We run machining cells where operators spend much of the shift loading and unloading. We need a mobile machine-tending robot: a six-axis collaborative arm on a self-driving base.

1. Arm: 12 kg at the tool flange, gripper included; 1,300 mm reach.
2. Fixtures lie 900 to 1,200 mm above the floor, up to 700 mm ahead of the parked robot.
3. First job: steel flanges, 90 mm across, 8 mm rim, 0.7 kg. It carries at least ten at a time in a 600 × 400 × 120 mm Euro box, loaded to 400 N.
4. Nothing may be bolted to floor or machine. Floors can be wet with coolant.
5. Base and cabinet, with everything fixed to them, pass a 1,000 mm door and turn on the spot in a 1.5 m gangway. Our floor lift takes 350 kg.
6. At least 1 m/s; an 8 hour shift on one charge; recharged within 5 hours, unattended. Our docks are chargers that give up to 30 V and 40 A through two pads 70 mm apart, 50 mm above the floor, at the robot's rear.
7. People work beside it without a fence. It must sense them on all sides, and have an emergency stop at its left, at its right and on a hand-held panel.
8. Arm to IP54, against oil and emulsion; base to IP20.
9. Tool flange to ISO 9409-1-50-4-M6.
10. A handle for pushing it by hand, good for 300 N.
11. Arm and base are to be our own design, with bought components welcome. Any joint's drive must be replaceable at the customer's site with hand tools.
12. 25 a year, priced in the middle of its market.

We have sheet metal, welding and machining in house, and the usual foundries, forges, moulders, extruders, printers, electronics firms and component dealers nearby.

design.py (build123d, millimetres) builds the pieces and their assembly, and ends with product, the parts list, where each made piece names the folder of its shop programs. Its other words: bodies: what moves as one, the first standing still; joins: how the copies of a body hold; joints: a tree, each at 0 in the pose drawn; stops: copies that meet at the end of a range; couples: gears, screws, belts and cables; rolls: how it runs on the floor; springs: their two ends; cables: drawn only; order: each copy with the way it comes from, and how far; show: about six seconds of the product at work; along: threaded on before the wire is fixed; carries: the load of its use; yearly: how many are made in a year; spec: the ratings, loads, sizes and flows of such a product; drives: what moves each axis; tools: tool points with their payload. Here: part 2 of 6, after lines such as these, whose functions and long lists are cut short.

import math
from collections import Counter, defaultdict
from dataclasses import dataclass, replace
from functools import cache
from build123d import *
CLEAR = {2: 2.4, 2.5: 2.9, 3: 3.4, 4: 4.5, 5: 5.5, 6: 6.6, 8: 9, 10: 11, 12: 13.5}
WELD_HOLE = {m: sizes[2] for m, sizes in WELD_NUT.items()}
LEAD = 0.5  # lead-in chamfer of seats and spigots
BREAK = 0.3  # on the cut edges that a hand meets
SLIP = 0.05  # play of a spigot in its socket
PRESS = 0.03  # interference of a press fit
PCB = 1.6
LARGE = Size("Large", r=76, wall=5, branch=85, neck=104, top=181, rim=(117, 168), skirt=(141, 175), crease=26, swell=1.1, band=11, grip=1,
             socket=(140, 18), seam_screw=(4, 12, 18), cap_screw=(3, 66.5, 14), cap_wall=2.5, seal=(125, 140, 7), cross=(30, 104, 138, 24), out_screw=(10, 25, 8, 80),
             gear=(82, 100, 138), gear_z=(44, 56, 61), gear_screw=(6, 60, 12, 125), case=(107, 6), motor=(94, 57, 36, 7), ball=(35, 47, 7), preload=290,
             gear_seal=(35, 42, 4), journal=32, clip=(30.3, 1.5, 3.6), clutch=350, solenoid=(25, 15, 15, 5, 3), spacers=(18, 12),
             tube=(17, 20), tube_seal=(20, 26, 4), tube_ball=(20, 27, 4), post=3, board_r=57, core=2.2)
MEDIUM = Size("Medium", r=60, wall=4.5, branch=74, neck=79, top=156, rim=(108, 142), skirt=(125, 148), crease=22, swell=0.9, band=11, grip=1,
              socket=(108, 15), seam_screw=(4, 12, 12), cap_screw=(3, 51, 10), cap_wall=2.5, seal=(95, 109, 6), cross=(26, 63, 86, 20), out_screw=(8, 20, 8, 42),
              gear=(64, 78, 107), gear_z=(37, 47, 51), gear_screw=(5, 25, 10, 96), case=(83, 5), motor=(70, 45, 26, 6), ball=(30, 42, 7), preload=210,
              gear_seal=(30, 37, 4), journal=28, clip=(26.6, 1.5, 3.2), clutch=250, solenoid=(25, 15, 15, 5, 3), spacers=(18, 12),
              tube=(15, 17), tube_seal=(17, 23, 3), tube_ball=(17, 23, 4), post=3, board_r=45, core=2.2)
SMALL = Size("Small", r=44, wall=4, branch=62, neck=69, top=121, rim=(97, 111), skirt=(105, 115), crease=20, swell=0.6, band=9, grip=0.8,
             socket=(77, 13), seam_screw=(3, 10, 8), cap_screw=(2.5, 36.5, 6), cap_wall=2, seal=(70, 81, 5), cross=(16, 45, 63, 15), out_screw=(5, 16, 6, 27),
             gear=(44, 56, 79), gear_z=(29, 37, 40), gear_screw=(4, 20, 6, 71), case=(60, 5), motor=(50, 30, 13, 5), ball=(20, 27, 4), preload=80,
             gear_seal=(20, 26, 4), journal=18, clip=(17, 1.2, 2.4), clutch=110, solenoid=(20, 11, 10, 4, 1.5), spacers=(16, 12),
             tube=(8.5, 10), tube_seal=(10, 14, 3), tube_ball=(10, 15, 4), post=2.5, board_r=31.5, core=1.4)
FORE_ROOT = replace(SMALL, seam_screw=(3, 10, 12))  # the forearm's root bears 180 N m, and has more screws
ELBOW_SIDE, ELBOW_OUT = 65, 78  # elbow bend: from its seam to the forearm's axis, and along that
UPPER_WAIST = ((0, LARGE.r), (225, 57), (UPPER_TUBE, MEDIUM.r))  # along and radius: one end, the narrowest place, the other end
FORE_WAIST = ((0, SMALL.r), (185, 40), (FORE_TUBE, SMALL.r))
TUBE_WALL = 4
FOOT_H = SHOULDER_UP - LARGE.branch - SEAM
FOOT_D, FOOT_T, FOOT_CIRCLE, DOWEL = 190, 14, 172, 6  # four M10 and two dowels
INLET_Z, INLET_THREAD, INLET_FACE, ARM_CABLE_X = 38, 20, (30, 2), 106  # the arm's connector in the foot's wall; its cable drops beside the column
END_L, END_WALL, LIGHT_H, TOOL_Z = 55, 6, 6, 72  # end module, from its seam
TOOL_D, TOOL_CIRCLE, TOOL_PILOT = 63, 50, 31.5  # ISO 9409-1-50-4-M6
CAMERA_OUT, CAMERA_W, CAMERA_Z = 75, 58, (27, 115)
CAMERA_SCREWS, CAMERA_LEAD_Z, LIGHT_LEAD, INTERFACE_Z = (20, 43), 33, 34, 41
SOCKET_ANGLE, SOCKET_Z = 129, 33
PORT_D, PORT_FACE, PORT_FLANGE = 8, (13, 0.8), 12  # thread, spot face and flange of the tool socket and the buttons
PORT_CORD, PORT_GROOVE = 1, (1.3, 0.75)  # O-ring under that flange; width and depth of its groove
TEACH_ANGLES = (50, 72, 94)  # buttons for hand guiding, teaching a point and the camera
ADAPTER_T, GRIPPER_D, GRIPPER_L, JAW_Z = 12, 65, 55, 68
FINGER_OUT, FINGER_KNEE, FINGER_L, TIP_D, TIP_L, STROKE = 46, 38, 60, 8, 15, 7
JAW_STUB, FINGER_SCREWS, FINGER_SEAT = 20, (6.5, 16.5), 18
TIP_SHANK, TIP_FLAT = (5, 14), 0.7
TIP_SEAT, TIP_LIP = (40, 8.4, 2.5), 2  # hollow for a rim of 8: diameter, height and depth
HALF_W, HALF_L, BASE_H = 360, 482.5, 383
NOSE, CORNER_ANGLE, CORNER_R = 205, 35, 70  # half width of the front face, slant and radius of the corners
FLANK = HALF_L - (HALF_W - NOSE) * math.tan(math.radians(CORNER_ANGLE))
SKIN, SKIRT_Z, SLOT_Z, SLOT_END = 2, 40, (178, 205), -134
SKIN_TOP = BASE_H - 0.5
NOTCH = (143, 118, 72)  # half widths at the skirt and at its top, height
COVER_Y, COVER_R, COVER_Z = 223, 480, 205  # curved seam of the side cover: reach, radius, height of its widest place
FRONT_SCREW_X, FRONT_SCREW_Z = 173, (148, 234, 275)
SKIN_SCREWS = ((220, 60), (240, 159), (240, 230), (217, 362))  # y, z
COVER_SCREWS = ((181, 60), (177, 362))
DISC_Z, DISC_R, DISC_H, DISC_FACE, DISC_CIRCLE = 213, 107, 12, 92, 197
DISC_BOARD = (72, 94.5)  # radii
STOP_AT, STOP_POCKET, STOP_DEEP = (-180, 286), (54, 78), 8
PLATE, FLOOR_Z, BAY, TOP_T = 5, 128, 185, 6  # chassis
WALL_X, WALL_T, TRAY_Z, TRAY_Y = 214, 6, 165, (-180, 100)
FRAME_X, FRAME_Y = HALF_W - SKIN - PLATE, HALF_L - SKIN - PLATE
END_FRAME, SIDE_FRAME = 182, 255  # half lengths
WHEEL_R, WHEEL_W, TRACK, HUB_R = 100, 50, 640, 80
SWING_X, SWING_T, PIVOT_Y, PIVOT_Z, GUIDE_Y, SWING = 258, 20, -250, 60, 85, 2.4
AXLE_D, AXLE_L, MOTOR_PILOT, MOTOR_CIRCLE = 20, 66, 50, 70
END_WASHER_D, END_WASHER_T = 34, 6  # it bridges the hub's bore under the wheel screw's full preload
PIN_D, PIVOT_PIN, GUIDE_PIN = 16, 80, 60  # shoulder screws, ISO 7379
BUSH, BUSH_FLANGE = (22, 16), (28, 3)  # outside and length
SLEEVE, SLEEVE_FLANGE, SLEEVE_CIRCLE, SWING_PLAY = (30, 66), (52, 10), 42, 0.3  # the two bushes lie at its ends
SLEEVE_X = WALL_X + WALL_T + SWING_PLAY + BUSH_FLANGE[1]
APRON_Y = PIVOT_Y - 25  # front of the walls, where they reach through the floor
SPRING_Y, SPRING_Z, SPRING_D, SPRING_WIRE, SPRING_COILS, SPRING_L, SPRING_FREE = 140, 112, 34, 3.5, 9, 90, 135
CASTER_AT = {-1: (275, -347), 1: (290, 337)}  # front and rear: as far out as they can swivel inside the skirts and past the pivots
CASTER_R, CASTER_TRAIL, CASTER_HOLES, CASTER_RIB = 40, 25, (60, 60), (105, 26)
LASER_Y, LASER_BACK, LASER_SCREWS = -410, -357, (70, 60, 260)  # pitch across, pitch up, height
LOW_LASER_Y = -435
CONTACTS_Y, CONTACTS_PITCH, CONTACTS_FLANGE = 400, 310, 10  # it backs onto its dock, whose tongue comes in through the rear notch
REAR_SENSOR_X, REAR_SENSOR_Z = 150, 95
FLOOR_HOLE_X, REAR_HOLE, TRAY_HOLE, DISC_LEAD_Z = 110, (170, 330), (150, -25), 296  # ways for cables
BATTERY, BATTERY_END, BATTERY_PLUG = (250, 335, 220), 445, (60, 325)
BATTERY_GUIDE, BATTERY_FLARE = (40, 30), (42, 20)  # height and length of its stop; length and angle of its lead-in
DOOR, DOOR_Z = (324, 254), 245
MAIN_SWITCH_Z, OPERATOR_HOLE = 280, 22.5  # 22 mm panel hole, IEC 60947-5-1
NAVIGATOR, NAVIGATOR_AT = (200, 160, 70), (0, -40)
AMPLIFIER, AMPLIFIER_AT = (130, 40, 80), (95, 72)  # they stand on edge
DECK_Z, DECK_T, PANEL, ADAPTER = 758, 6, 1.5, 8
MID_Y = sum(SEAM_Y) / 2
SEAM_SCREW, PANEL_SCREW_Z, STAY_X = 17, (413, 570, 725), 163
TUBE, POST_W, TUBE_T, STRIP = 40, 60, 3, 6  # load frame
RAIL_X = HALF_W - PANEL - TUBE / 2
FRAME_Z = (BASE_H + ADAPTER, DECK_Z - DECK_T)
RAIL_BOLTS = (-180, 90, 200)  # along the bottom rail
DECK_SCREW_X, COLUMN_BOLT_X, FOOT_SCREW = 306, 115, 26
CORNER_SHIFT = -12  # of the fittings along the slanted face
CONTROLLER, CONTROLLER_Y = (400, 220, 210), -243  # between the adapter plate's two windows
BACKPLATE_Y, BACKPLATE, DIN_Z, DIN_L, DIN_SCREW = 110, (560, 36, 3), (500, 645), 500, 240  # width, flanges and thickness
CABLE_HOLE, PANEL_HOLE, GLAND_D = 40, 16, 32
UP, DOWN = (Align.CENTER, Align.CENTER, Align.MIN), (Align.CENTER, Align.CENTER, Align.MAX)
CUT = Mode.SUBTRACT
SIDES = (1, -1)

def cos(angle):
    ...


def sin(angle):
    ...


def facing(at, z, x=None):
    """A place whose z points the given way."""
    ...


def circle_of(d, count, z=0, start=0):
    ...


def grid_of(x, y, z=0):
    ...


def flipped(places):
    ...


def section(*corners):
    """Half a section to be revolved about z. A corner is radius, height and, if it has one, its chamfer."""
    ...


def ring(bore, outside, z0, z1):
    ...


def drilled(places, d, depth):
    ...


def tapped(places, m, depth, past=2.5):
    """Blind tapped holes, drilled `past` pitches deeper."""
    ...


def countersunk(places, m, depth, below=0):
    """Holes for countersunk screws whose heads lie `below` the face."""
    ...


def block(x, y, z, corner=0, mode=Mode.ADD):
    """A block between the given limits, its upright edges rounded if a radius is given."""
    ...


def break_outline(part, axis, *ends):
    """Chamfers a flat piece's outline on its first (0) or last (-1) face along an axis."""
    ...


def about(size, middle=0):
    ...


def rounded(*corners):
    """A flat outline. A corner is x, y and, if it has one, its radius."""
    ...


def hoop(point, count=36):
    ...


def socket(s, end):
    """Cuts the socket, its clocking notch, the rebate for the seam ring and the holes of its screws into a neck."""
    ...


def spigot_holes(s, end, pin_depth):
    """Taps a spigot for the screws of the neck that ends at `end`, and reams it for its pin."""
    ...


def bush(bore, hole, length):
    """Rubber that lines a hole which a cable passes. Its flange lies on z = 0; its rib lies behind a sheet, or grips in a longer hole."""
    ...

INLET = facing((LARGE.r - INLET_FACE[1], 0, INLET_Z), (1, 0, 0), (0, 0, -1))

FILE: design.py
@cache
def make_arm_foot():
    s = LARGE
    with BuildPart() as part:
        revolve(section((12.5, 0), (FOOT_D / 2, 0, LEAD), (FOOT_D / 2, FOOT_T, LEAD), (s.r, FOOT_T), (s.r, FOOT_H), (s.socket[0] / 2 - 4, FOOT_H), (s.socket[0] / 2 - 4, 10, 4), (12.5, 10)), Axis.Z)
        socket(s, Pos(0, 0, FOOT_H))
        drilled(circle_of(FOOT_CIRCLE, 4, FOOT_T, 45), CLEAR[10], FOOT_T)
        drilled(circle_of(FOOT_CIRCLE, 2, FOOT_T), DOWEL + SLIP, FOOT_T)
        drilled([INLET * Pos(0, 0, INLET_FACE[1])], *INLET_FACE)
        drilled([INLET], INLET_THREAD, 12)
    return part.part


def link_section(waist, ends, stock=0, inside=False):
    """Half the section of a waisted tube, or of its hollow. Each end has a spigot for a neck of that size."""
    wall = TUBE_WALL if inside else 0
    rows = [(r - wall, z) for z, r in waist]
    tips = []
    for s, k, way in ((ends[0], 0, -1), (ends[1], -1, 1)):
        z, tip = waist[k][0], waist[k][0] + way * (s.socket[1] - 0.5 + stock)
        if inside:
            bore = s.rebate_r - s.seam_screw[1] - 1
            rows[k] = (rows[k][0] - 1.5, z - way * 14)
            tips.append([(bore, z - way * 4), (bore, tip), (0, tip)])
        else:
            r = (s.socket[0] - SLIP) / 2 + stock
            tips.append([(rows[k][0], z + way * stock)] * bool(stock) + [(r, z + way * stock), (r, tip - way * LEAD), (r - LEAD, tip), (0, tip)])
    outline = [rows[-1], *tips[1], *tips[0][::-1], rows[0]]
    arcs = [Edge.make_tangent_arc(rows[1], (0, way), rows[k]) for k, way in ((0, -1), (-1, 1))]
    return Plane.XZ * Face(Wire([*arcs, *(Edge.make_line(a, b) for a, b in zip(outline, outline[1:]))]))


def far_end(waist, twist):
    return Pos(0, 0, waist[-1][0]) * Rot(180, 0, twist)


def link_tube(waist, ends, twist=0):
    with BuildPart() as part:
        revolve(link_section(waist, ends), Axis.Z)
        revolve(link_section(waist, ends, inside=True), Axis.Z, mode=CUT)
        spigot_holes(ends[0], Location(), 12)
        spigot_holes(ends[1], far_end(waist, twist), 12)
    return part.part


@cache
def make_upper_arm_tube():
    return link_tube(UPPER_WAIST, (LARGE, MEDIUM))


@cache
def make_forearm_tube():
    return link_tube(FORE_WAIST, (FORE_ROOT, SMALL), twist=180)


ELBOW_END = facing((ELBOW_OUT, 0, -ELBOW_SIDE), (1, 0, 0), (0, 0, 1))


def elbow_body(wall=0):
    """A quarter bend that narrows from the elbow joint to the forearm, lofted between its throat and its back."""
    big, small = MEDIUM.r - wall, SMALL.r - wall
    z0, x1 = -MEDIUM.band - 3 * bool(wall), ELBOW_OUT - SMALL.band - 3 * bool(wall)
    rings = []
    for k in range(7):
        a = 90 * k / 6
        throat = Vector(x1 - (x1 - big) * cos(a), 0, z0 + (small - ELBOW_SIDE - z0) * sin(a))
        back = Vector(x1 - (x1 + big) * cos(a), 0, z0 - (small + ELBOW_SIDE + z0) * sin(a))
        across = throat - back
        half = big + (small - big) * sin(a) ** 2
        rings.append(hoop(lambda t: (throat + back) / 2 + across / 2 * cos(t) + Vector(0, half * sin(t), 0)))
    return Solid.make_loft(rings)


@cache
def elbow_room():
    with BuildPart() as room:
        add(elbow_body(TUBE_WALL + 0.5))
        for s, end in ((MEDIUM, Location()), (SMALL, ELBOW_END)):
            revolve(end * ring(0, 2 * s.r, -s.socket[1] - 2.5, 0), Axis(end), mode=CUT)
            with Locations(end):
                Cylinder(s.socket[0] / 2 - 4, s.socket[1] + 3, align=DOWN)
    return room.part


@cache
def make_elbow_bend():
    with BuildPart() as part:
        add(elbow_body())
        for s, end in ((MEDIUM, Location()), (SMALL, ELBOW_END)):
            with Locations(end):
                Cylinder(s.rebate_r, s.band, align=DOWN)
        add(elbow_room(), mode=CUT)
        socket(MEDIUM, Location())
        socket(FORE_ROOT, ELBOW_END)
    return part.part


# ---------------------------------------------------------------- end module, camera and gripper; z runs out along the tool
def camera_side(z, r=SMALL.r):
    return facing((r, 0, z), (1, 0, 0), (0, 0, 1))


TOOL_SOCKET, *TEACH_BUTTONS = [Rot(0, 0, angle) * camera_side(SOCKET_Z, SMALL.r - PORT_FACE[1]) for angle in (SOCKET_ANGLE, *TEACH_ANGLES)]
LIGHT_BOARD, LIGHT_RELIEF = (TOOL_D / 2 + 0.5, 41), 2  # radii; hole that its lead comes up through


# Where the last joint's leads plug into the tool interface
INTERFACE_PLUGS = {name: Pos(x, y, INTERFACE_Z) * Rot(180, 0, 0) for name, (x, y) in (("Wrist connector", (-9, 0)), ("Bus connector", (-2, -11)), ("Coax coupler", (14, -1.5)))}


@cache
def make_end_module(ports=True):
    r, inner = SMALL.r, SMALL.r - END_WALL - 2
    with BuildPart() as part:
        revolve(section((inner, 0), (r, 0), (r, END_L, LEAD), (TOOL_PILOT / 2, END_L, LEAD), (TOOL_PILOT / 2, END_L - END_WALL), (inner, END_L - END_WALL)), Axis.Z)
        socket(SMALL, Rot(180, 0, 0))
        drilled(circle_of(TOOL_CIRCLE, 4, END_L, 22.5), CLEAR[5], END_WALL)
        drilled([camera_side(z) for z in CAMERA_SCREWS], 4, 10)
        drilled([camera_side(CAMERA_LEAD_Z)], 7, 10)
        if ports:
            drilled([TOOL_SOCKET, *TEACH_BUTTONS], PORT_D, 10)
            drilled([at * Pos(0, 0, PORT_FACE[1]) for at in (TOOL_SOCKET, *TEACH_BUTTONS)], *PORT_FACE)
        drilled([Pos(-LIGHT_LEAD, 0, END_L)], 3.4, END_WALL)  # lead of the light ring
    return part.part


@cache
def make_tool_flange():
    z0, z1, pilot = END_L, END_L + LIGHT_H, TOOL_PILOT / 2
    with BuildPart() as part:
        revolve(section((6, z0 - 3), (pilot - SLIP / 2, z0 - 3, LEAD), (pilot - SLIP / 2, z0), (TOOL_D / 2, z0), (TOOL_D / 2, z1), (SMALL.r, z1), (SMALL.r, z1 + 3, 1.5), (TOOL_D / 2, z1 + 3),
                        (TOOL_D / 2, TOOL_Z, LEAD), (pilot, TOOL_Z, LEAD), (pilot, TOOL_Z - 6), (6, TOOL_Z - 6)), Axis.Z)
        tapped(circle_of(TOOL_CIRCLE, 4, TOOL_Z, 45), 6, 10)
        drilled([Pos(TOOL_CIRCLE / 2, 0, TOOL_Z)], DOWEL, 7.5)
        tapped(flipped(circle_of(TOOL_CIRCLE, 4, z0, 22.5)), 5, 11)
    return part.part


@cache
def make_tool_interface():
    with BuildPart() as part:
        revolve(ring(0, 36, INTERFACE_Z, END_L - END_WALL), Axis.Z)
    return part.part


@cache
def make_light_ring():
    with BuildPart() as part:
        revolve(section((LIGHT_BOARD[1] + 0.5, END_L), (SMALL.r + 1, END_L, 1), (SMALL.r + 1, END_L + LIGHT_H, 1), (LIGHT_BOARD[1] + 0.5, END_L + LIGHT_H)), Axis.Z)
    return part.part


@cache
def make_light_ring_board():
    with BuildPart() as part:
        revolve(ring(2 * LIGHT_BOARD[0], 2 * LIGHT_BOARD[1], 0, PCB), Axis.Z)
        drilled([Pos(-LIGHT_LEAD, 0, PCB)], LIGHT_RELIEF, PCB)
    return part.part


@cache
def make_camera_housing():
    (z0, z1), half = CAMERA_Z, CAMERA_W / 2
    with BuildPart() as part:
        block((SMALL.r + 4, CAMERA_OUT + half), about(CAMERA_W), (z0, z1), corner=14)
        fillet(part.edges().group_by(Axis.Z)[0], 6)
        block((SMALL.r - 8, SMALL.r + 16), about(40), (CAMERA_SCREWS[0] - 8, END_L - 2), corner=3)
        Cylinder(SMALL.r, z1, align=UP, mode=CUT)
        for wall, z in ((4, z0 + 3), (2.6, z1 - 14), (1.3, z1 - 2)):  # its hollow, the camera's seat and the window's
            block((SMALL.r + 4 + wall, CAMERA_OUT + half - wall), about(CAMERA_W - 2 * wall), (z, z1), corner=14 - wall, mode=CUT)
        for z in CAMERA_SCREWS:
            drilled([camera_side(z, SMALL.r + 7)], CLEAR[4], 10)
            drilled([camera_side(z, SMALL.r + 77)], 8, 70)
        drilled([camera_side(CAMERA_LEAD_Z, SMALL.r + 14)], 7, 16)
    return part.part


@cache
def make_camera():
    z1, half = CAMERA_Z[1], CAMERA_W / 2
    with BuildPart() as part:
        block((SMALL.r + 7, CAMERA_OUT + half - 3), about(CAMERA_W - 6), (z1 - 14, z1 - 2), corner=11)
        block(about(29, CAMERA_OUT), about(29), (z1 - 56, z1 - 14), corner=2)
        drilled([Pos(CAMERA_OUT, 0, z1 - 2)], 24, 5)
    return part.part


@cache
def make_camera_window():
    with BuildPart() as part:
        block((SMALL.r + 5.7, CAMERA_OUT + CAMERA_W / 2 - 1.7), about(CAMERA_W - 3.4), (0, 2), corner=12.3)
    return part.part


@cache
def make_blanking_plug():
    return bush(0, 8, 5)


@cache
def make_port_seal():
    with BuildPart() as part:
        Torus((PORT_D + PORT_CORD) / 2, PORT_CORD / 2)
    return part.part


def port_fitting(*head):
    """Its flange seats on the spot face, and the groove in it squeezes the O-ring by a quarter."""
    r, groove, deep = PORT_D / 2, PORT_D / 2 + PORT_GROOVE[0], PORT_GROOVE[1]
    return section((0, -9), (r, -9, 0.5), (r, deep), (groove, deep), (groove, 0), (PORT_FLANGE / 2, 0), *head)


def plug_nose(play=0):
    """The plug's insert, in the socket. Its flat keys it."""
    with BuildSketch(Plane.XY.offset(2), mode=Mode.PRIVATE) as outline:
        Circle(3 + play)
        with Locations((3.2 + play, 0)):
            Rectangle(2, 8, mode=CUT)
    return outline.sketch


@cache
def make_tool_socket():
    with BuildPart() as part:
        revolve(port_fitting((PORT_FLANGE / 2, 2), (5.5, 2), (5.5, 7), (0, 7)), Axis.Z)
        extrude(plug_nose(SLIP), 5, dir=(0, 0, 1), mode=CUT)
    return part.part


@cache
def make_teach_button():
    with BuildPart() as part:
        revolve(port_fitting((PORT_FLANGE / 2, 2, 0.5), (4, 2), (4, 3, 0.5), (0, 3)), Axis.Z)
    return part.part


@cache
def make_tool_plug():
    """An angled M8 plug; its lead leaves along x."""
    with BuildPart() as part:
        with Locations((0, 0, 7)):
            Cylinder(4.5, 10, align=UP)
        with Locations(facing((-4.5, 0, 13), (1, 0, 0))):
            Cone(5, 3.2, 30, align=UP)
        extrude(plug_nose(), 5, dir=(0, 0, 1))
    return part.part


GRIPPER_SPIGOT = 24


def gripper_screws():
    return [Rot(0, 0, angle) * camera_side(ADAPTER_T / 2 + 1, TOOL_D / 2) for angle in (90, 180, 270)]


@cache
def make_gripper_adapter():
    pilot = (TOOL_PILOT - SLIP) / 2
    with BuildPart() as part:
        revolve(section((6, -4), (pilot, -4, LEAD), (pilot, 0), (TOOL_D / 2, 0, LEAD), (TOOL_D / 2, ADAPTER_T, LEAD), (GRIPPER_SPIGOT / 2, ADAPTER_T, LEAD), (GRIPPER_SPIGOT / 2, 2), (6, 2)), Axis.Z)
        drilled(circle_of(TOOL_CIRCLE, 4, ADAPTER_T, 45), CLEAR[6], ADAPTER_T)
        drilled(circle_of(TOOL_CIRCLE, 4, ADAPTER_T, 45), 11, 6.5)
        drilled(flipped([Pos(TOOL_CIRCLE / 2, 0, 0)]), DOWEL + SLIP, 3.5)
        drilled(gripper_screws(), CLEAR[3], TOOL_D / 2 - 8)
    return part.part


@cache
def make_gripper_body():
    r = GRIPPER_D / 2
    with BuildPart() as part:
        revolve(section((0, 2.5 - ADAPTER_T), ((GRIPPER_SPIGOT - SLIP) / 2, 2.5 - ADAPTER_T, LEAD), ((GRIPPER_SPIGOT - SLIP) / 2, 0), (r + 1, 0, 1), (r + 1, 6, 0.5), (r, 6), (r, GRIPPER_L, 1.5), (0, GRIPPER_L)), Axis.Z)
        drilled([Pos(0, 0, -ADAPTER_T) * at * Pos(0, 0, -(TOOL_D - GRIPPER_SPIGOT) / 2) for at in gripper_screws()], 3, 8)
    return part.part


GRIPPER_LEAD = Rot(0, 0, 190)


@cache
def make_gripper_plug():
    r = GRIPPER_D / 2 + 1
    with BuildPart() as part:
        block((r - 5, r + 6), (-1, 16), (-3, 5), corner=1)
        Cylinder(r, 20, mode=CUT)
    return part.part


def jaw_slide(play=0):
    """The T of a jaw's guide, across x and z."""
    z = JAW_Z
    return Plane.XZ * rounded((-5 - play, z + 1), (-5 - play, z - 3 + play), (-8 - play, z - 3 + play), (-8 - play, z - 8 - play), (8 + play, z - 8 - play), (8 + play, z - 3 + play), (5 + play, z - 3 + play), (5 + play, z + 1))


@cache
def make_gripper_guide():
    with BuildPart() as part:
        revolve(section((0, GRIPPER_L), (29, GRIPPER_L), (29, GRIPPER_L + 5), (26, JAW_Z), (0, JAW_Z)), Axis.Z)
        for side in SIDES:
            extrude(Pos(0, side * 0.6, 0) * jaw_slide(0.03), 12.4 + STROKE, dir=(0, side, 0), mode=CUT)
        block(about(9.2), about(2 * (13.1 + STROKE)), (JAW_Z - 11.6, JAW_Z - 8), mode=CUT)
    return part.part


def finger_screws(y, z=0):
    return [facing((0, y, z + up), (0, 1, 0)) for up in FINGER_SCREWS]


@cache
def make_gripper_jaw():
    with BuildPart() as part:
        extrude(Pos(0, 0.6, 0) * jaw_slide(), 12.4, dir=(0, 1, 0))
        block((0.5, 4.5), (1, 13), (JAW_Z - 9, JAW_Z - 8))
        block((0.5, 4.5), (-13, 13), (JAW_Z - 11.5, JAW_Z - 8.7))  # its rack
        block(about(10), (3, 12), (JAW_Z + 1, JAW_Z + JAW_STUB))
        drilled(finger_screws(12, JAW_Z), 4, 8)
    return part.part


@cache
def make_finger():
    """A half-round root on the jaw, and a round crank out to the tip; z from the gripper's nose."""
    knee, r = Vector(0, FINGER_OUT, FINGER_KNEE), 11
    root = Vector(0, 9, 19)
    with BuildPart() as part:
        revolve(section((0, 1), (23, 1), (23, 11), (14, 27), (0, 27)), Axis.Z)
        with Locations(facing(root, knee - root)):
            Cylinder(r, (knee - root).length, align=UP)
        with Locations(knee):
            Sphere(r + 0.3)
            Cone(r, r - 1.5, FINGER_L - FINGER_KNEE, align=UP)
        split(bisect_by=Plane.XZ.offset(-0.3), keep=Keep.BOTTOM)
        block(about(10.3), (2.7, 12), (0, JAW_STUB + 0.3), mode=CUT)
        drilled(finger_screws(FINGER_SEAT), CLEAR[4], 7)
        drilled(finger_screws(FINGER_OUT), 9.4, FINGER_OUT - FINGER_SEAT)
        extrude(Pos(0, FINGER_OUT, FINGER_L) * tip_shank(0.2), TIP_SHANK[1] + 1, dir=(0, 0, -1), mode=CUT)
    return part.part


def tip_shank(play=0):
    """The section of a tip's shank; its flat turns the seat toward the work."""
    r = TIP_SHANK[0] / 2 + play
    with BuildSketch(mode=Mode.PRIVATE) as outline:
        Circle(r)
        with Locations((0, -TIP_FLAT)):
            Rectangle(4 * r, 2 * r, mode=Mode.INTERSECT)
    return outline.sketch


@cache
def make_finger_tip(milled=True):
    """The two edges of its hollow centre a round part, and its lip reaches under the rim."""
    (shank, deep), (d, high, sunk), r = TIP_SHANK, TIP_SEAT, TIP_D / 2
    with BuildPart() as part:
        revolve(section((0, -deep), (shank / 2, -deep, 0.4), (shank / 2, 0), (r, 0), (r, TIP_L, 1), (0, TIP_L)), Axis.Z)
        if milled:
            block(about(TIP_D), (shank / 2 - TIP_FLAT, r), (-deep, 0), mode=CUT)
            with Locations((0, sunk - r - d / 2, TIP_L - TIP_LIP)):
                Cylinder(d / 2, high, align=DOWN, mode=CUT)
    return part.part


# ---------------------------------------------------------------- plan of base and cabinet
def plan(inset=0):
    """The octagon of base and cabinet, drawn in by `inset`."""
    front, side = inset * math.tan(math.radians(CORNER_ANGLE / 2)), inset * math.tan(math.radians(45 - CORNER_ANGLE / 2))
    quarter = [(NOSE - front, HALF_L - inset), (HALF_W - inset, FLANK - side)]
    half = [(x, -y) for x, y in quarter] + quarter[::-1]
    return rounded(*[(k * x, k * y, CORNER_R - inset) for k in SIDES for x, y in half])


def wrap(thickness, z):
    """A sheet that runs all round the plan."""
    return Solid.extrude(Pos(0, 0, z[0]) * (plan() - plan(thickness)).face(), (0, 0, z[1] - z[0]))


def on_front(x, z, y=HALF_L):
    return facing((x, -y, z), (0, -1, 0), (1, 0, 0))


def on_rear(x, z, y=HALF_L):
    return facing((x, y, z), (0, 1, 0), (-1, 0, 0))


def on_side(side, y, z, x=HALF_W):
    return facing((side * x, y, z), (side, 0, 0), (0, side, 0))


def on_corner(side, t, z):
    """On a slanted face of the front: x across it, y up, z out."""
    along = Vector(side * cos(CORNER_ANGLE), sin(CORNER_ANGLE), 0)
    middle = Vector(side * (NOSE + HALF_W) / 2, -(HALF_L + FLANK) / 2, z)
    return facing(middle + along * (CORNER_SHIFT + side * t), (side * sin(CORNER_ANGLE), -cos(CORNER_ANGLE), 0), along * side)


def window(place, outline, depth=10):
    extrude(place * Pos(0, 0, 1) * outline, depth + 1, dir=-Plane(place).z_dir, mode=CUT)


def break_edges(part, thickness, outline=None, hole=0):
    """Chamfers the outline and windows on both faces of a panel that follows `outline`, or the plan. Of its round holes, only those of the size `hole`."""
    outline, edges = outline or plan(), Counter()
    rim, plane = outline.outer_wire(), Plane(outline)
    for face in part.faces():
        if round(rim.distance_to(face.position_at(0.5, 0.5).project_to_plane(plane)), 2) in (0, thickness):
            wires = [wire for wire in face.wires() if wire.edges().filter_by(GeomType.LINE) or round(wire.length / math.pi, 1) == hole]
            edges.update(edge for wire in wires for edge in wire.edges())
    chamfer([edge for edge, count in edges.items() if count == 1], BREAK)


def oblong(w, h, r):
    return rounded(*[(i * w / 2, j * h / 2, r) for i, j in ((1, 1), (-1, 1), (-1, -1), (1, -1))])


TURNED_ROUND = Rot(0, 0, 180)
ACROSS = Plane.YZ  # sketches in y and z

# ---------------------------------------------------------------- base skins
def cover_outline(gap=0):
    """The barrel-shaped side cover in y and z, with `gap` added to its curved seams."""
    with BuildSketch() as outline:
        Rectangle(2 * COVER_Y + 10, BASE_H + 10, align=(Align.CENTER, Align.MIN))
        for side in SIDES:
            with Locations((side * (COVER_Y - COVER_R), COVER_Z)):
                Circle(COVER_R + gap, mode=Mode.INTERSECT)
    return outline.sketch


def flank_screws(end):
    """The middle ones, beside the laser's slot, are at the front only."""
    return SKIN_SCREWS if end < 0 else (SKIN_SCREWS[0], SKIN_SCREWS[-1])


def skin_screws(end, z):
    """Screws of a skin at the front (-1) or rear (1) that lies between two heights."""
    face = [on_front(side * FRONT_SCREW_X, h) if end < 0 else on_rear(side * FRONT_SCREW_X, h) for side in SIDES for h in FRONT_SCREW_Z if end < 0 or h != FRONT_SCREW_Z[1]]
    flanks = [on_side(side, end * y, h) for side in SIDES for y, h in flank_screws(end)]
    return [at for at in face + flanks if z[0] < at.position.Z < z[1]]


def skin(end, z):
    with BuildPart() as part:
        add(wrap(SKIN, z))
        block(about(800), sorted((0, -end * 500)), about(800), mode=CUT)
        extrude(ACROSS * cover_outline(1), 400, both=True, mode=CUT)
        drilled(skin_screws(end, z), CLEAR[5], 3)
    return part.part


LOWER_SKIN, UPPER_SKIN, WHOLE_SKIN = (SKIRT_Z, SLOT_Z[0]), (SLOT_Z[1], SKIN_TOP), (SKIRT_Z, SKIN_TOP)


def skirt_notch():
    wide, narrow, high = NOTCH
    return rounded((-wide - 20, 0), (wide + 20, 0), (wide + 20, SKIRT_Z), (wide - 4, SKIRT_Z, 10), (narrow, high, 12), (-narrow, high, 12), (-wide + 4, SKIRT_Z, 10), (-wide - 20, SKIRT_Z))


@cache
def make_lower_front_skin(deburred=True):
    with BuildPart() as part:
        add(skin(-1, LOWER_SKIN))
        window(on_front(0, 0), skirt_notch())
        if deburred:
            break_edges(part, SKIN)
    return part.part


@cache
def make_upper_front_skin(deburred=True):
    with BuildPart() as part:
        add(skin(-1, UPPER_SKIN))
        if deburred:
            break_edges(part, SKIN)
    return part.part


@cache
def make_rear_skin(deburred=True):
    with BuildPart() as part:
        add(skin(1, WHOLE_SKIN))
        window(on_rear(0, DOOR_Z), oblong(DOOR[0] + 2, DOOR[1] + 2, 9))
        window(on_rear(0, 0), skirt_notch())
        drilled([MAIN_SWITCH, SOUNDER, *REAR_SENSORS], OPERATOR_HOLE, 3)
        if deburred:
            break_edges(part, SKIN)
    return part.part


MAIN_SWITCH, SOUNDER = (TURNED_ROUND * on_corner(side, side * 25, MAIN_SWITCH_Z) for side in (-1, 1))
REAR_SENSORS = [TURNED_ROUND * at for at in (on_corner(-1, 0, REAR_SENSOR_Z), *(on_front(k * REAR_SENSOR_X, REAR_SENSOR_Z) for k in (-1, 0, 1)), on_corner(1, 0, REAR_SENSOR_Z))]


def operator(d, high):
    """What a 22 mm switch shows outside its panel, on the thread that draws its block up from behind."""
    return section((0, -16), (11, -16, 0.8), (11, 0), (d / 2, 0), (d / 2, high, 1.5), (0, high))


@cache
def make_rear_sensor():
    with BuildPart() as part:
        revolve(operator(28, 4), Axis.Z)
        drilled([Pos(0, 0, 4)], 16, 1)
    return part.part


@cache
def make_sounder():
    with BuildPart() as part:
        revolve(operator(30, 12), Axis.Z)
        drilled(circle_of(14, 6, 12), 3, 2)
    return part.part


@cache
def make_main_switch_handle():
    with BuildPart() as part:
        revolve(operator(60, 8), Axis.Z)
        block(about(54), about(14), (8, 26), corner=5)
    return part.part


@cache
def make_main_switch():
    with BuildPart() as part:
        block(about(56), about(70), (-50, 0), corner=5)
        drilled([Location()], 22, 16)
    return part.part


def door_screws(y=HALF_L):
    return [on_rear(side * (DOOR[0] / 2 - 12), DOOR_Z - 90, y) for side in SIDES]


def door_locks(y=HALF_L):
    return [on_rear(side * (DOOR[0] / 2 - 14), DOOR_Z + 90, y) for side in SIDES]


@cache
def make_battery_door():
    with BuildPart() as part:
        extrude(on_rear(0, DOOR_Z) * oblong(*DOOR, 8), SKIN, dir=(0, -1, 0))
        drilled(door_screws(), CLEAR[5], 3)
        drilled(door_locks(), CLEAR[5], 3)
        break_outline(part, Axis.Y, 0, -1)
    return part.part


@cache
def make_door_lock():
    with BuildPart() as part:
        revolve(section((0, -8), (2.5, -8, 0.4), (2.5, 0), (9, 0), (9, 5, 1.5), (0, 5)), Axis.Z)
        block(about(1.5), about(8), (1, 5), mode=CUT)
    return part.part


def cover_screws(side, x=HALF_W):
    return [on_side(side, end * y, z, x) for end in SIDES for y, z in COVER_SCREWS]


def disc_screws(side):
    return [on_side(side, 0, DISC_Z) * at for at in circle_of(DISC_CIRCLE, 4, 0, 45)]


@cache
def make_side_cover():
    """The same flat sheet serves both sides."""
    with BuildPart() as part:
        extrude(ACROSS.offset(HALF_W - SKIN) * cover_outline(), SKIN, dir=(1, 0, 0))
        block(about(800), about(800), WHOLE_SKIN, mode=Mode.INTERSECT)
        window(on_side(1, SLOT_END - 60, sum(SLOT_Z) / 2), oblong(120, SLOT_Z[1] - SLOT_Z[0], 9))
        window(on_side(1, *STOP_AT), oblong(*STOP_POCKET, 22))
        drilled(cover_screws(1), CLEAR[5], 3)
        drilled(disc_screws(1), CLEAR[3], 3)
        drilled([on_side(1, 0, DISC_LEAD_Z)], 11, 3)
        break_edges(part, SKIN)
    return part.part


@cache
def make_light_disc():
    with BuildPart() as part:
        revolve(section((DISC_BOARD[1] + 0.5, 0), (DISC_R, 0), (DISC_R, 3), (DISC_R - 4, 8), (DISC_FACE + 2, DISC_H), (DISC_FACE + 0.4, DISC_H), (DISC_FACE + 0.4, DISC_H - SKIN),
                        (DISC_FACE - 8, DISC_H - SKIN), (DISC_FACE - 8, 7), (DISC_BOARD[1] - 3, 7), (DISC_BOARD[1] - 3, PCB), (DISC_BOARD[1] + 0.5, PCB)), Axis.Z)
        tapped(flipped(circle_of(DISC_CIRCLE, 4, 0, 45)), 3, 6.8, past=1.5)
    return part.part


@cache
def make_disc_face():
    with BuildPart() as part:
        Cylinder(DISC_FACE, SKIN, align=UP)
    return part.part


@cache
def make_light_disc_board():
    with BuildPart() as part:
        revolve(ring(2 * DISC_BOARD[0], 2 * DISC_BOARD[1], 0, PCB), Axis.Z)
    return part.part


@cache
def make_stop_pocket():
    """A recess for the stop button. Its rim is shut in between the side cover and the steel backing, which takes every blow; z = 0 is the cover's face."""
    w, h = STOP_POCKET
    with BuildPart() as part:
        extrude(Pos(0, 0, -SKIN) * oblong(w + 12, h + 12, 28), PLATE, dir=(0, 0, -1))
        extrude(oblong(w - 1, h - 1, 21.5), STOP_DEEP + 3, dir=(0, 0, -1))
        extrude(oblong(w - 5, h - 5, 19.5), STOP_DEEP, dir=(0, 0, -1), mode=CUT)
        drilled([Location()], OPERATOR_HOLE, 20)
    return part.part


@cache
def make_stop_backing():
    """Welded behind the side frame's window."""
    w, h = STOP_POCKET
    with BuildPart() as part:
        extrude(oblong(w + 32, h + 32, 20), PLATE, dir=(0, 0, -1))
        window(Location(), oblong(w + 0.5, h + 0.5, 22))
    return part.part


@cache
def make_stop_collar():
    with BuildPart() as part:
        revolve(section((0, -16), (11, -16, 0.8), (11, 0), (23.5, 0), (23.5, 9, 1), (13, 10), (13, 14), (0, 14)), Axis.Z)
    return part.part


@cache
def make_stop_button():
    with BuildPart() as part:
        revolve(Plane.XZ * rounded((0, 14), (11, 14), (11, 20), (20, 22), (20, 31, 5), (0, 34)), Axis.Z)
    return part.part


@cache
def make_stop_contacts():
    with BuildPart() as part:
        Cylinder(15, 45, align=DOWN)
        drilled([Location()], 22, 16)
    return part.part


# ---------------------------------------------------------------- chassis, welded from plate
def casters(end):
    x, y = CASTER_AT[end]
    return [Pos(side * x, y, FLOOR_Z) for side in SIDES]


def caster_screws(end):
    return [at * hole for at in casters(end) for hole in grid_of(*CASTER_HOLES)]


def under_screws(y, pitch):
    return [Pos(side * pitch / 2, y, FLOOR_Z + PLATE) for side in SIDES]


LOW_LASER_SCREWS, CONTACT_SCREWS, CLAMP_SCREWS = under_screws(LOW_LASER_Y, 40), under_screws(CONTACTS_Y, CONTACTS_PITCH), under_screws(BATTERY_END + 19, 120)


def floor(end):
    with BuildPart() as part:
        extrude(Pos(0, 0, FLOOR_Z) * plan(SKIN + PLATE), PLATE)
        block(about(800), sorted((end * BAY, -end * 500)), about(800), mode=CUT)
        drilled(flipped(caster_screws(end)), WELD_HOLE[8], PLATE)
        break_outline(part, Axis.Z, 0, -1)
    return part.part


FRONT_HOLES, REAR_HOLES = under_screws(LOW_LASER_Y, 2 * FLOOR_HOLE_X)[:1], under_screws(REAR_HOLE[1], 2 * REAR_HOLE[0])


@cache
def make_front_floor():
    with BuildPart() as part:
        add(floor(-1))
        drilled(LOW_LASER_SCREWS, CLEAR[5], PLATE)
        drilled(FRONT_HOLES, CABLE_HOLE, PLATE)
        for side in SIDES:
            block(about(WALL_T + 0.6, side * (WALL_X + WALL_T / 2)), (APRON_Y - 0.5, 0), (0, BASE_H), mode=CUT)
    return part.part


@cache
def make_rear_floor():
    with BuildPart() as part:
        add(floor(1))
        drilled(CLAMP_SCREWS, 5, PLATE)
        drilled(CONTACT_SCREWS, CLEAR[5], PLATE)
        drilled(REAR_HOLES, CABLE_HOLE, PLATE)
    return part.part


@cache
def make_caster_rib():
    """Carries a caster's load across the floor to the wall; its clipped corner clears the wall's weld."""
    long, high = CASTER_RIB
    with BuildPart() as part:
        extrude(Plane.XZ * rounded((6, 0), (long, 0), (long, 8, 3), (long / 2, high, 20), (0, high), (0, 6)), PLATE / 2, both=True)
    return part.part


def rail_bolts(z):
    return [Pos(side * RAIL_X, MID_Y + y, z) for side in SIDES for y in RAIL_BOLTS]


def spring_posts(z):
    return [Pos(side * (SWING_X + SWING_T / 2), SPRING_Y, z) for side in SIDES]


@cache
def make_chassis_top():
    with BuildPart() as part:
        extrude(Pos(0, 0, BASE_H - TOP_T) * plan(SKIN + 1), TOP_T)
        for w, y in ((260, (-468, LASER_BACK - 2)), (380, (-320, TRAY_Y[1] + 10)), (380, (170, 470))):
            block(about(w), y, (0, BASE_H), corner=12, mode=CUT)
        drilled(rail_bolts(BASE_H), WELD_HOLE[8], TOP_T)
        countersunk(spring_posts(BASE_H), 6, TOP_T, below=0.2)
    return part.part


@cache
def make_chassis_wall():
    """Its toe runs on under the laser's plane, and stiffens the floor over a front caster; its apron holds the swing arm's pivot."""
    low, deck, top, nose, toe = 60, FLOOR_Z + PLATE, BASE_H - TOP_T, -280, -440
    with BuildPart() as part:
        extrude(ACROSS * rounded((APRON_Y, PIVOT_Z - 20, 18), (PIVOT_Y + 25, PIVOT_Z - 20, 18), (-BAY, low), (-58, low), (-58, 158, 45), (58, 158, 45), (58, low), (GUIDE_Y + 35, low, 10), (BAY, FLOOR_Z), (BAY, deck), (FRAME_Y - 14, deck), (FRAME_Y - 14, top),
                                 (-FRAME_Y + 30, top), (-FRAME_Y + 30, top - 50), (nose, SLOT_Z[1] + 10, 10), (nose, SLOT_Z[0] - 4, 12), (toe, deck + 18, 8), (toe, deck), (APRON_Y, deck)), WALL_T / 2, both=True)
        for y in (-90, 290):
            window(on_side(1, y, 280, WALL_T / 2), oblong(200, 110, 25))
        drilled(swing_pins(1, WALL_T / 2), 12.2, WALL_T)
        break_outline(part, Axis.X, 0, -1)
    return part.part


def swing_pins(side, x):
    return [on_side(side, y, z, x) for y, z in ((PIVOT_Y, PIVOT_Z), (GUIDE_Y, WHEEL_R))]


@cache
def make_pivot_lug():
    """Holds the outer end of a pivot. It is welded on over a gauge, and bored in line with the wall."""
    with BuildPart() as part:
        extrude(ACROSS * rounded((APRON_Y, FLOOR_Z), (APRON_Y, PIVOT_Z - 20, 18), (PIVOT_Y + 18, PIVOT_Z - 20, 18), (-BAY - 5, FLOOR_Z)), WALL_T / 2, both=True)
        drilled(swing_pins(1, WALL_T / 2)[:1], PIN_D + SLIP, WALL_T)
    return part.part


@cache
def make_side_frame():
    """Lies behind the seams of a side cover, and takes the screws of three skins. The pivot's screw passes the notch at its foot."""
    low, top, gate = SKIRT_Z + 6, BASE_H - TOP_T, WHEEL_R + 10
    with BuildPart() as part:
        extrude(ACROSS * rounded((-SIDE_FRAME, PIVOT_Z + 18), (PIVOT_Y + 18, PIVOT_Z + 18, 8), (PIVOT_Y + 18, low, 5), (-gate, low), (-gate, 335, 30), (SPRING_Y + 10, 335, 30), (SPRING_Y + 10, low), (SIDE_FRAME, low, 5), (SIDE_FRAME, top), (-SIDE_FRAME, top),
                                 (-SIDE_FRAME, SLOT_Z[1] + 2), (SLOT_END + 2, SLOT_Z[1] + 2, 8), (SLOT_END + 2, SLOT_Z[0] - 2, 8), (-SIDE_FRAME, SLOT_Z[0] - 2)), PLATE / 2, both=True)
        window(on_side(1, *STOP_AT, PLATE / 2), oblong(STOP_POCKET[0] + 14, STOP_POCKET[1] + 14, 29))
        drilled([on_side(1, end * y, z, PLATE / 2) for end in SIDES for y, z in flank_screws(end) + COVER_SCREWS], 5, PLATE)
        break_outline(part, Axis.X, 0, -1)
    return part.part


@cache
def make_wheel_guard():
    """Shuts the laser slot off from the wheel."""
    with BuildPart() as part:
        Box(FRAME_X - WALL_X - WALL_T, 3, 70)
    return part.part


def end_frame(end, z):
    with BuildPart() as part:
        block(about(2 * END_FRAME), sorted((end * FRAME_Y, end * (FRAME_Y + PLATE))), z)
        drilled(skin_screws(end, z), 5, SKIN + PLATE)
        break_outline(part, Axis.Y, 0, -1)
    return part.part


@cache
def make_lower_front_frame():
    return end_frame(-1, (FLOOR_Z - 12, SLOT_Z[0] - 3))


@cache
def make_upper_front_frame():
    with BuildPart() as part:
        add(end_frame(-1, (SLOT_Z[1] + 3, BASE_H - TOP_T)))
        window(on_front(0, 292), oblong(290, 120, 25))
    return part.part


@cache
def make_rear_frame():
    with BuildPart() as part:
        add(end_frame(1, (FLOOR_Z - 18, BASE_H - TOP_T)))
        window(on_rear(0, FLOOR_Z + PLATE + 113), oblong(BATTERY[0] + 30, 232, 5))
        drilled(door_screws() + door_locks(), 5, SKIN + PLATE)
    return part.part


def laser_screws(y):
    across, up, z = LASER_SCREWS
    return [facing((i * across / 2, y, z + j * up / 2), (0, 1, 0)) for i in SIDES for j in SIDES]


@cache
def make_laser_post():
    with BuildPart() as part:
        block(about(120), (LASER_BACK, LASER_BACK + PLATE), (FLOOR_Z + PLATE, BASE_H - TOP_T))
        drilled(laser_screws(LASER_BACK + PLATE), CLEAR[5], PLATE)
        drilled([facing((0, LASER_BACK + PLATE, LASER_SCREWS[2]), (0, 1, 0))], 24, PLATE)
    return part.part


def unit_feet(size, z=3):
    """The two screws in the flanges of a bought box."""
    return [Pos(side * (size[0] / 2 + 8), 0, z) for side in SIDES]


TRAY_HOLES = [Pos(side * TRAY_HOLE[0], TRAY_HOLE[1], TRAY_Z + 3) for side in SIDES]
TRAY_UNITS = [(NAVIGATOR, Pos(*NAVIGATOR_AT, TRAY_Z + 3))] + [(AMPLIFIER, Pos(side * AMPLIFIER_AT[0], AMPLIFIER_AT[1], TRAY_Z + 3)) for side in SIDES]


@cache
def make_electronics_tray():
    with BuildPart() as part:
        block(about(2 * WALL_X), TRAY_Y, (TRAY_Z, TRAY_Z + 3))
        drilled([at * foot for size, at in TRAY_UNITS for foot in unit_feet(size, 0)], WELD_HOLE[5], 3)
        drilled(TRAY_HOLES, CABLE_HOLE, 3)
    return part.part


def boxed_unit(size, plugs=True):
    """A bought box with a flange at each end and a row of plugs on top."""
    w, d, h = size
    with BuildPart() as part:
        block(about(w), about(d), (0, h), corner=3)
        block(about(w + 32), about(0.6 * d), (0, 3), corner=4)
        if plugs:
            block(about(0.8 * w), about(16), (h, h + 8), corner=2)
        drilled(unit_feet(size), CLEAR[5], 3)
    return part.part


@cache
def make_navigation_controller():
    return boxed_unit(NAVIGATOR)


@cache
def make_wheel_amplifier():
    return boxed_unit(AMPLIFIER)


def battery_screws(y):
    return [facing((side * 35, y, FLOOR_Z + PLATE + 28), (0, 1, 0)) for side in SIDES]


@cache
def make_battery():
    w, d, h = BATTERY
    with BuildPart() as part:
        block(about(w), (BATTERY_END - d, BATTERY_END), (FLOOR_Z + PLATE, FLOOR_Z + PLATE + h), corner=8)
        window(on_rear(0, 290, BATTERY_END), oblong(110, 30, 12), 25)
        drilled(battery_screws(BATTERY_END), 6, 12)
        block(about(36, BATTERY_PLUG[0]), (BATTERY_END, BATTERY_END + 20), about(24, BATTERY_PLUG[1]), corner=3)  # angled plug, behind the door
    return part.part


@cache
def make_battery_guide():
    """A bent strip: flared at the door, and turned in at the far end as the battery's stop. Turned over, it serves the other side."""
    (high, stop), (long, angle), t = BATTERY_GUIDE, BATTERY_FLARE, PLATE
    x, y0, y1 = BATTERY[0] / 2 + 1, BATTERY_END - BATTERY[1], BATTERY_END - 15
    tip = (x + long * sin(angle), y1 + long * cos(angle))
    with BuildPart() as part:
        extrude(rounded((x - stop, y0), (x, y0, t), (x, y1, 2 * t), tip, (tip[0] + t * cos(angle), tip[1] - t * sin(angle)), (x + t, y1 - t * math.tan(math.radians(angle / 2)), t),
                        (x + t, y0 - t, 2 * t), (x - stop, y0 - t)), high / 2, both=True)
    return part.part


def angle_section(a, b, t):
    """A bent strip: its legs run along +x and +y from the outside corner."""
    return rounded((0, 0, 2 * t), (a, 0), (a, t), (t, t, t), (t, b), (0, b))


@cache
def make_battery_clamp():
    with BuildPart() as part:
        extrude(Pos(0, BATTERY_END, FLOOR_Z + PLATE) * (ACROSS * angle_section(29, 42, 3)), 75, both=True)
        drilled([at * Pos(0, 0, 3) for at in CLAMP_SCREWS], CLEAR[5], 3)
        drilled(battery_screws(BATTERY_END + 3), CLEAR[6], 3)
    return part.part


@cache
def make_main_laser():
    """Hangs head down, so that its window lies in the slot."""
    with BuildPart() as part:
        block(about(102), (2 * LASER_Y - LASER_BACK, LASER_BACK), (SLOT_Z[1] + 8, 312), corner=8)
        revolve(Pos(0, LASER_Y, 0) * section((0, 160), (47, 160, 2), (47, 168), (36, SLOT_Z[1] + 8), (0, SLOT_Z[1] + 8)), Axis((0, LASER_Y, 0), (0, 0, 1)))
        drilled(laser_screws(LASER_BACK), 5, 9)
    return part.part


@cache
def make_low_laser():
    with BuildPart() as part:
        block(about(60), about(60, LOW_LASER_Y), (62, FLOOR_Z), corner=6)
        with Locations((0, LOW_LASER_Y, 62)):
            Cone(21, 26, 24, align=DOWN)
        block(about(70), about(60, LOW_LASER_Y), (33, 37), corner=4)  # guard plate under its head, on two posts
        for side in SIDES:
            block(about(6, side * 24), about(6, LOW_LASER_Y + 24), (37, 62), corner=2)
        drilled(LOW_LASER_SCREWS, 5, PLATE + 9)
    return part.part


@cache
def make_charging_contacts():
    """Its screws lie beside the battery."""
    with BuildPart() as part:
        block(about(140), about(60, CONTACTS_Y), (58, FLOOR_Z), corner=6)
        block(about(CONTACTS_PITCH + 20), about(40, CONTACTS_Y), (FLOOR_Z - CONTACTS_FLANGE, FLOOR_Z), corner=6)
        for side in SIDES:
            block(about(40, side * 35), about(50, CONTACTS_Y), (50, 58), corner=4)
        drilled(CONTACT_SCREWS, 5, PLATE + 9)
    return part.part


def motor_screws(z):
    return circle_of(MOTOR_CIRCLE, 4, z, 45)


PIVOT = Pos(PIVOT_Y, PIVOT_Z - WHEEL_R)  # in the swing arm


@cache
def make_swing_arm(stock=0):
    """x runs rearward from the wheel's axle, y up; it is the same on both sides. `stock` is left a side in its two bores."""
    seat, tail, half, eye = SPRING_Z - WHEEL_R, SPRING_Y + 21, SWING_T / 2, SLEEVE_FLANGE[0] / 2 + 1
    x, y, _ = PIVOT.position
    with BuildPart() as part:
        extrude(rounded((x - eye, y - eye, 20), (-40, -48, 40), (40, -48, 40), (GUIDE_Y + 24, -38, 30), (tail, -12, 8), (tail, seat, 2), (SPRING_Y + 5, seat, 3.2), (SPRING_Y + 5, seat + 14, 3),
                        (SPRING_Y - 5, seat + 14, 3), (SPRING_Y - 5, seat, 3.2), (SPRING_Y - 26, seat, 5), (GUIDE_Y + 22, 36, 10), (40, 48, 40), (-40, 48, 40), (x - eye, y + eye - 4, 20)), half, both=True)
        drilled([Pos(0, 0, half)], MOTOR_PILOT - 2 * stock, SWING_T)
        drilled([PIVOT * Pos(0, 0, half)], SLEEVE[0] - 2 * stock, SWING_T)
        drilled(motor_screws(half), CLEAR[6], SWING_T)
        drilled([PIVOT * at for at in sleeve_screws(half)], CLEAR[5], SWING_T)
        with BuildSketch():
            with Locations((GUIDE_Y, 0)):
                SlotCenterToCenter(2 * (math.hypot(GUIDE_Y - x, y) * sin(SWING) - 0.5), PIN_D + 1, rotation=90 - math.degrees(math.atan2(y, GUIDE_Y - x)))
        extrude(amount=half, both=True, mode=CUT)
        break_outline(part, Axis.Z, 0, -1)
    return part.part


def sleeve_screws(z):
    return circle_of(SLEEVE_CIRCLE, 4, z, 45)


SLEEVE_ENDS = (SLEEVE_X - SWING_X, SLEEVE_X - SWING_X + SLEEVE[1])


@cache
def make_pivot_sleeve():
    """Sets the pivot's two bushes wide apart, against the wheel's overhang; z runs outward from the swing arm's inner face."""
    (z0, z1), r, bore, (flange, t) = SLEEVE_ENDS, (SLEEVE[0] - SLIP) / 2, (BUSH[0] - PRESS) / 2, SLEEVE_FLANGE
    with BuildPart() as part:
        revolve(section((bore, z0, LEAD), (r, z0, LEAD), (r, -t), (flange / 2, -t, LEAD), (flange / 2, 0, LEAD), (r, 0), (r, z1, LEAD), (bore, z1, LEAD)), Axis.Z)
        drilled(sleeve_screws(0), 5, t)
    return part.part


@cache
def make_pivot_bush():
    (d, long), (flange, t), bore = BUSH, BUSH_FLANGE, PIN_D / 2 + 0.02
    with BuildPart() as part:
        revolve(section((bore, t - long), (d / 2, t - long, LEAD), (d / 2, 0), (flange / 2, 0), (flange / 2, t), (bore, t, LEAD)), Axis.Z)
    return part.part


@cache
def make_end_washer():
    with BuildPart() as part:
        Cylinder(END_WASHER_D / 2, END_WASHER_T, align=UP)
        drilled([Pos(0, 0, END_WASHER_T)], CLEAR[8], END_WASHER_T)
    return part.part


@cache
def make_wheel_spring():
    with BuildPart() as part:
        revolve(ring(SPRING_D - 2 * SPRING_WIRE, SPRING_D, 0, SPRING_L), Axis.Z)
    return part.part


@cache
def make_spring_post():
    seat, pilot = SPRING_Z + SPRING_L - BASE_H + TOP_T, SPRING_D / 2 - SPRING_WIRE - 1
    with BuildPart() as part:
        revolve(section((0, seat - 16), (pilot, seat - 16, 2), (pilot, seat), (SPRING_D / 2, seat, LEAD), (SPRING_D / 2, 0, LEAD), (0, 0)), Axis.Z)
        tapped([Location()], 6, 16)
    return part.part


@cache
def make_gear_motor():
    """z runs outward along the axle from the motor's flange."""
    with BuildPart() as part:
        revolve(section((0, -200), (36, -200, 2), (36, -165), (40, -165), (40, -72), (45, -72, 1), (45, 0, 1), ((MOTOR_PILOT - SLIP) / 2, 0), ((MOTOR_PILOT - SLIP) / 2, 16, LEAD),
                        (12.53, 16), (12.53, -10), (15.03, -10), (15.03, -30.06), (0, -30.06)), Axis.Z)
        drilled(motor_screws(0), 6, 14)
    return part.part


HUB_Z = TRACK / 2 - SWING_X  # middle of the wheel, from the motor's flange
HUB_SEAT = (HUB_Z - WHEEL_W / 2, AXLE_L + 1)


@cache
def make_gear_motor_shaft():
    with BuildPart() as part:
        revolve(section((0, -30.03), (15, -30.03), (15, -10.03), (12.5, -10.03), (12.5, HUB_SEAT[0]), ((AXLE_D - 0.02) / 2, HUB_SEAT[0]), ((AXLE_D - 0.02) / 2, AXLE_L, LEAD), (0, AXLE_L)), Axis.Z)
        block((7, AXLE_D / 2 + 2.5), about(5.96), (HUB_SEAT[0] + 2, AXLE_L - 2))  # key 6 x 6, DIN 6885
        drilled([Pos(0, 0, AXLE_L)], 8, 19)
    return part.part


@cache
def make_wheel_hub():
    z0, z1 = about(WHEEL_W, HUB_Z)
    with BuildPart() as part:
        revolve(section((AXLE_D / 2, z0, LEAD), (HUB_R - SLIP, z0, 1), (HUB_R - SLIP, z1, 1), (HUB_R - 8, z1, 1), (HUB_R - 8, HUB_SEAT[1], 4), (AXLE_D / 2, HUB_SEAT[1], LEAD)), Axis.Z)
        block((0, AXLE_D / 2 + 2.8), about(6), (z0, z1), mode=CUT)
    return part.part


@cache
def make_tyre():
    z0, z1 = about(WHEEL_W, HUB_Z)
    with BuildPart() as part:
        revolve(Plane.XZ * rounded((HUB_R, z0), (WHEEL_R, z0, 6), (WHEEL_R, z1, 6), (HUB_R, z1)), Axis.Z)
    return part.part


@cache
def make_caster_plate():
    with BuildPart() as part:
        block(about(CASTER_HOLES[0] + 24), about(CASTER_HOLES[1] + 22), (-4, 0), corner=10)
        revolve(section((0, -4), (8, -4), (8, -18), (14, -18), (14, -22), (0, -22)), Axis.Z)
        drilled(grid_of(*CASTER_HOLES), CLEAR[8], 4)
    return part.part


CASTER_AXLE = (0, CASTER_TRAIL, CASTER_R - FLOOR_Z)


@cache
def make_caster_fork():
    _, y, z = CASTER_AXLE
    with BuildPart() as part:
        extrude(ACROSS * rounded((-22, -14), (-22, -24), (y - 10, z - 14, 10), (y + 14, z - 14, 10), (y + 14, z + 20), (22, -14)), 21, both=True)
        block(about(34), about(200), (-120, -17.95), mode=CUT)
        revolve(ring(0, 62, -17.95, -4.03), Axis.Z)
        drilled([Location()], 16.06, 20)
        with Locations(facing(CASTER_AXLE, (1, 0, 0))):
            Cylinder(6, 46)
    return part.part


@cache
def make_caster_wheel():
    with BuildPart() as part:
        revolve(Plane.XZ * rounded((6.03, -16.9), (12, -16.9), (12, -8), (26, -8), (28, -15), (CASTER_R, -15, 6), (CASTER_R, 15, 6), (28, 15), (26, 8), (12, 8), (12, 16.9), (6.03, 16.9)), Axis.Z)
    return part.part


# ---------------------------------------------------------------- load frame
def stays():
    """Each stay's place: on the inside of a shell, with +y pointing into the cabinet."""
    return [turn * Pos(side * STAY_X, PANEL - HALF_L, 0) for turn in (Location(), TURNED_ROUND) for side in SIDES]


CONTROLLER_AT = Pos(0, CONTROLLER_Y, FRAME_Z[0])
BACKPLATE_SCREWS = [Pos(x, BACKPLATE_Y + 22, FRAME_Z[0]) for x in (-265, 0, 265)]
BACKPLATE_NUTS = [Pos(x, BACKPLATE_Y - 18, FRAME_Z[1]) for x in (-240, 80, 240)]  # in its head


@cache
def make_adapter_plate():
    with BuildPart() as part:
        extrude(Pos(0, 0, BASE_H) * plan(PANEL + 1), ADAPTER)
        drilled(rail_bolts(FRAME_Z[0]), CLEAR[8], ADAPTER)
        drilled([at * Pos(0, FOOT_SCREW, FRAME_Z[0]) for at in stays()], 6, ADAPTER)
        drilled([CONTROLLER_AT * at for at in unit_feet(CONTROLLER, 0)] + BACKPLATE_SCREWS, 5, ADAPTER)
        front, back = about(CONTROLLER[1] + 6, CONTROLLER_Y)
        for w, y in ((240, (-470, front)), (364, (back, TRAY_Y[1]))):  # main laser, amplifiers and navigation controller lift out through these, past the arm controller
            block(about(w), y, (0, FRAME_Z[0]), corner=15, mode=CUT)
    return part.part


def box_tube(w, h, length, wall=TUBE_T):
    """A hollow section along z, about the origin."""
    with BuildPart() as part:
        with BuildSketch():
            RectangleRounded(w, h, wall + 1.5)
            RectangleRounded(w - 2 * wall, h - 2 * wall, 1.5, mode=CUT)
        extrude(amount=length / 2, both=True)
    return part.part
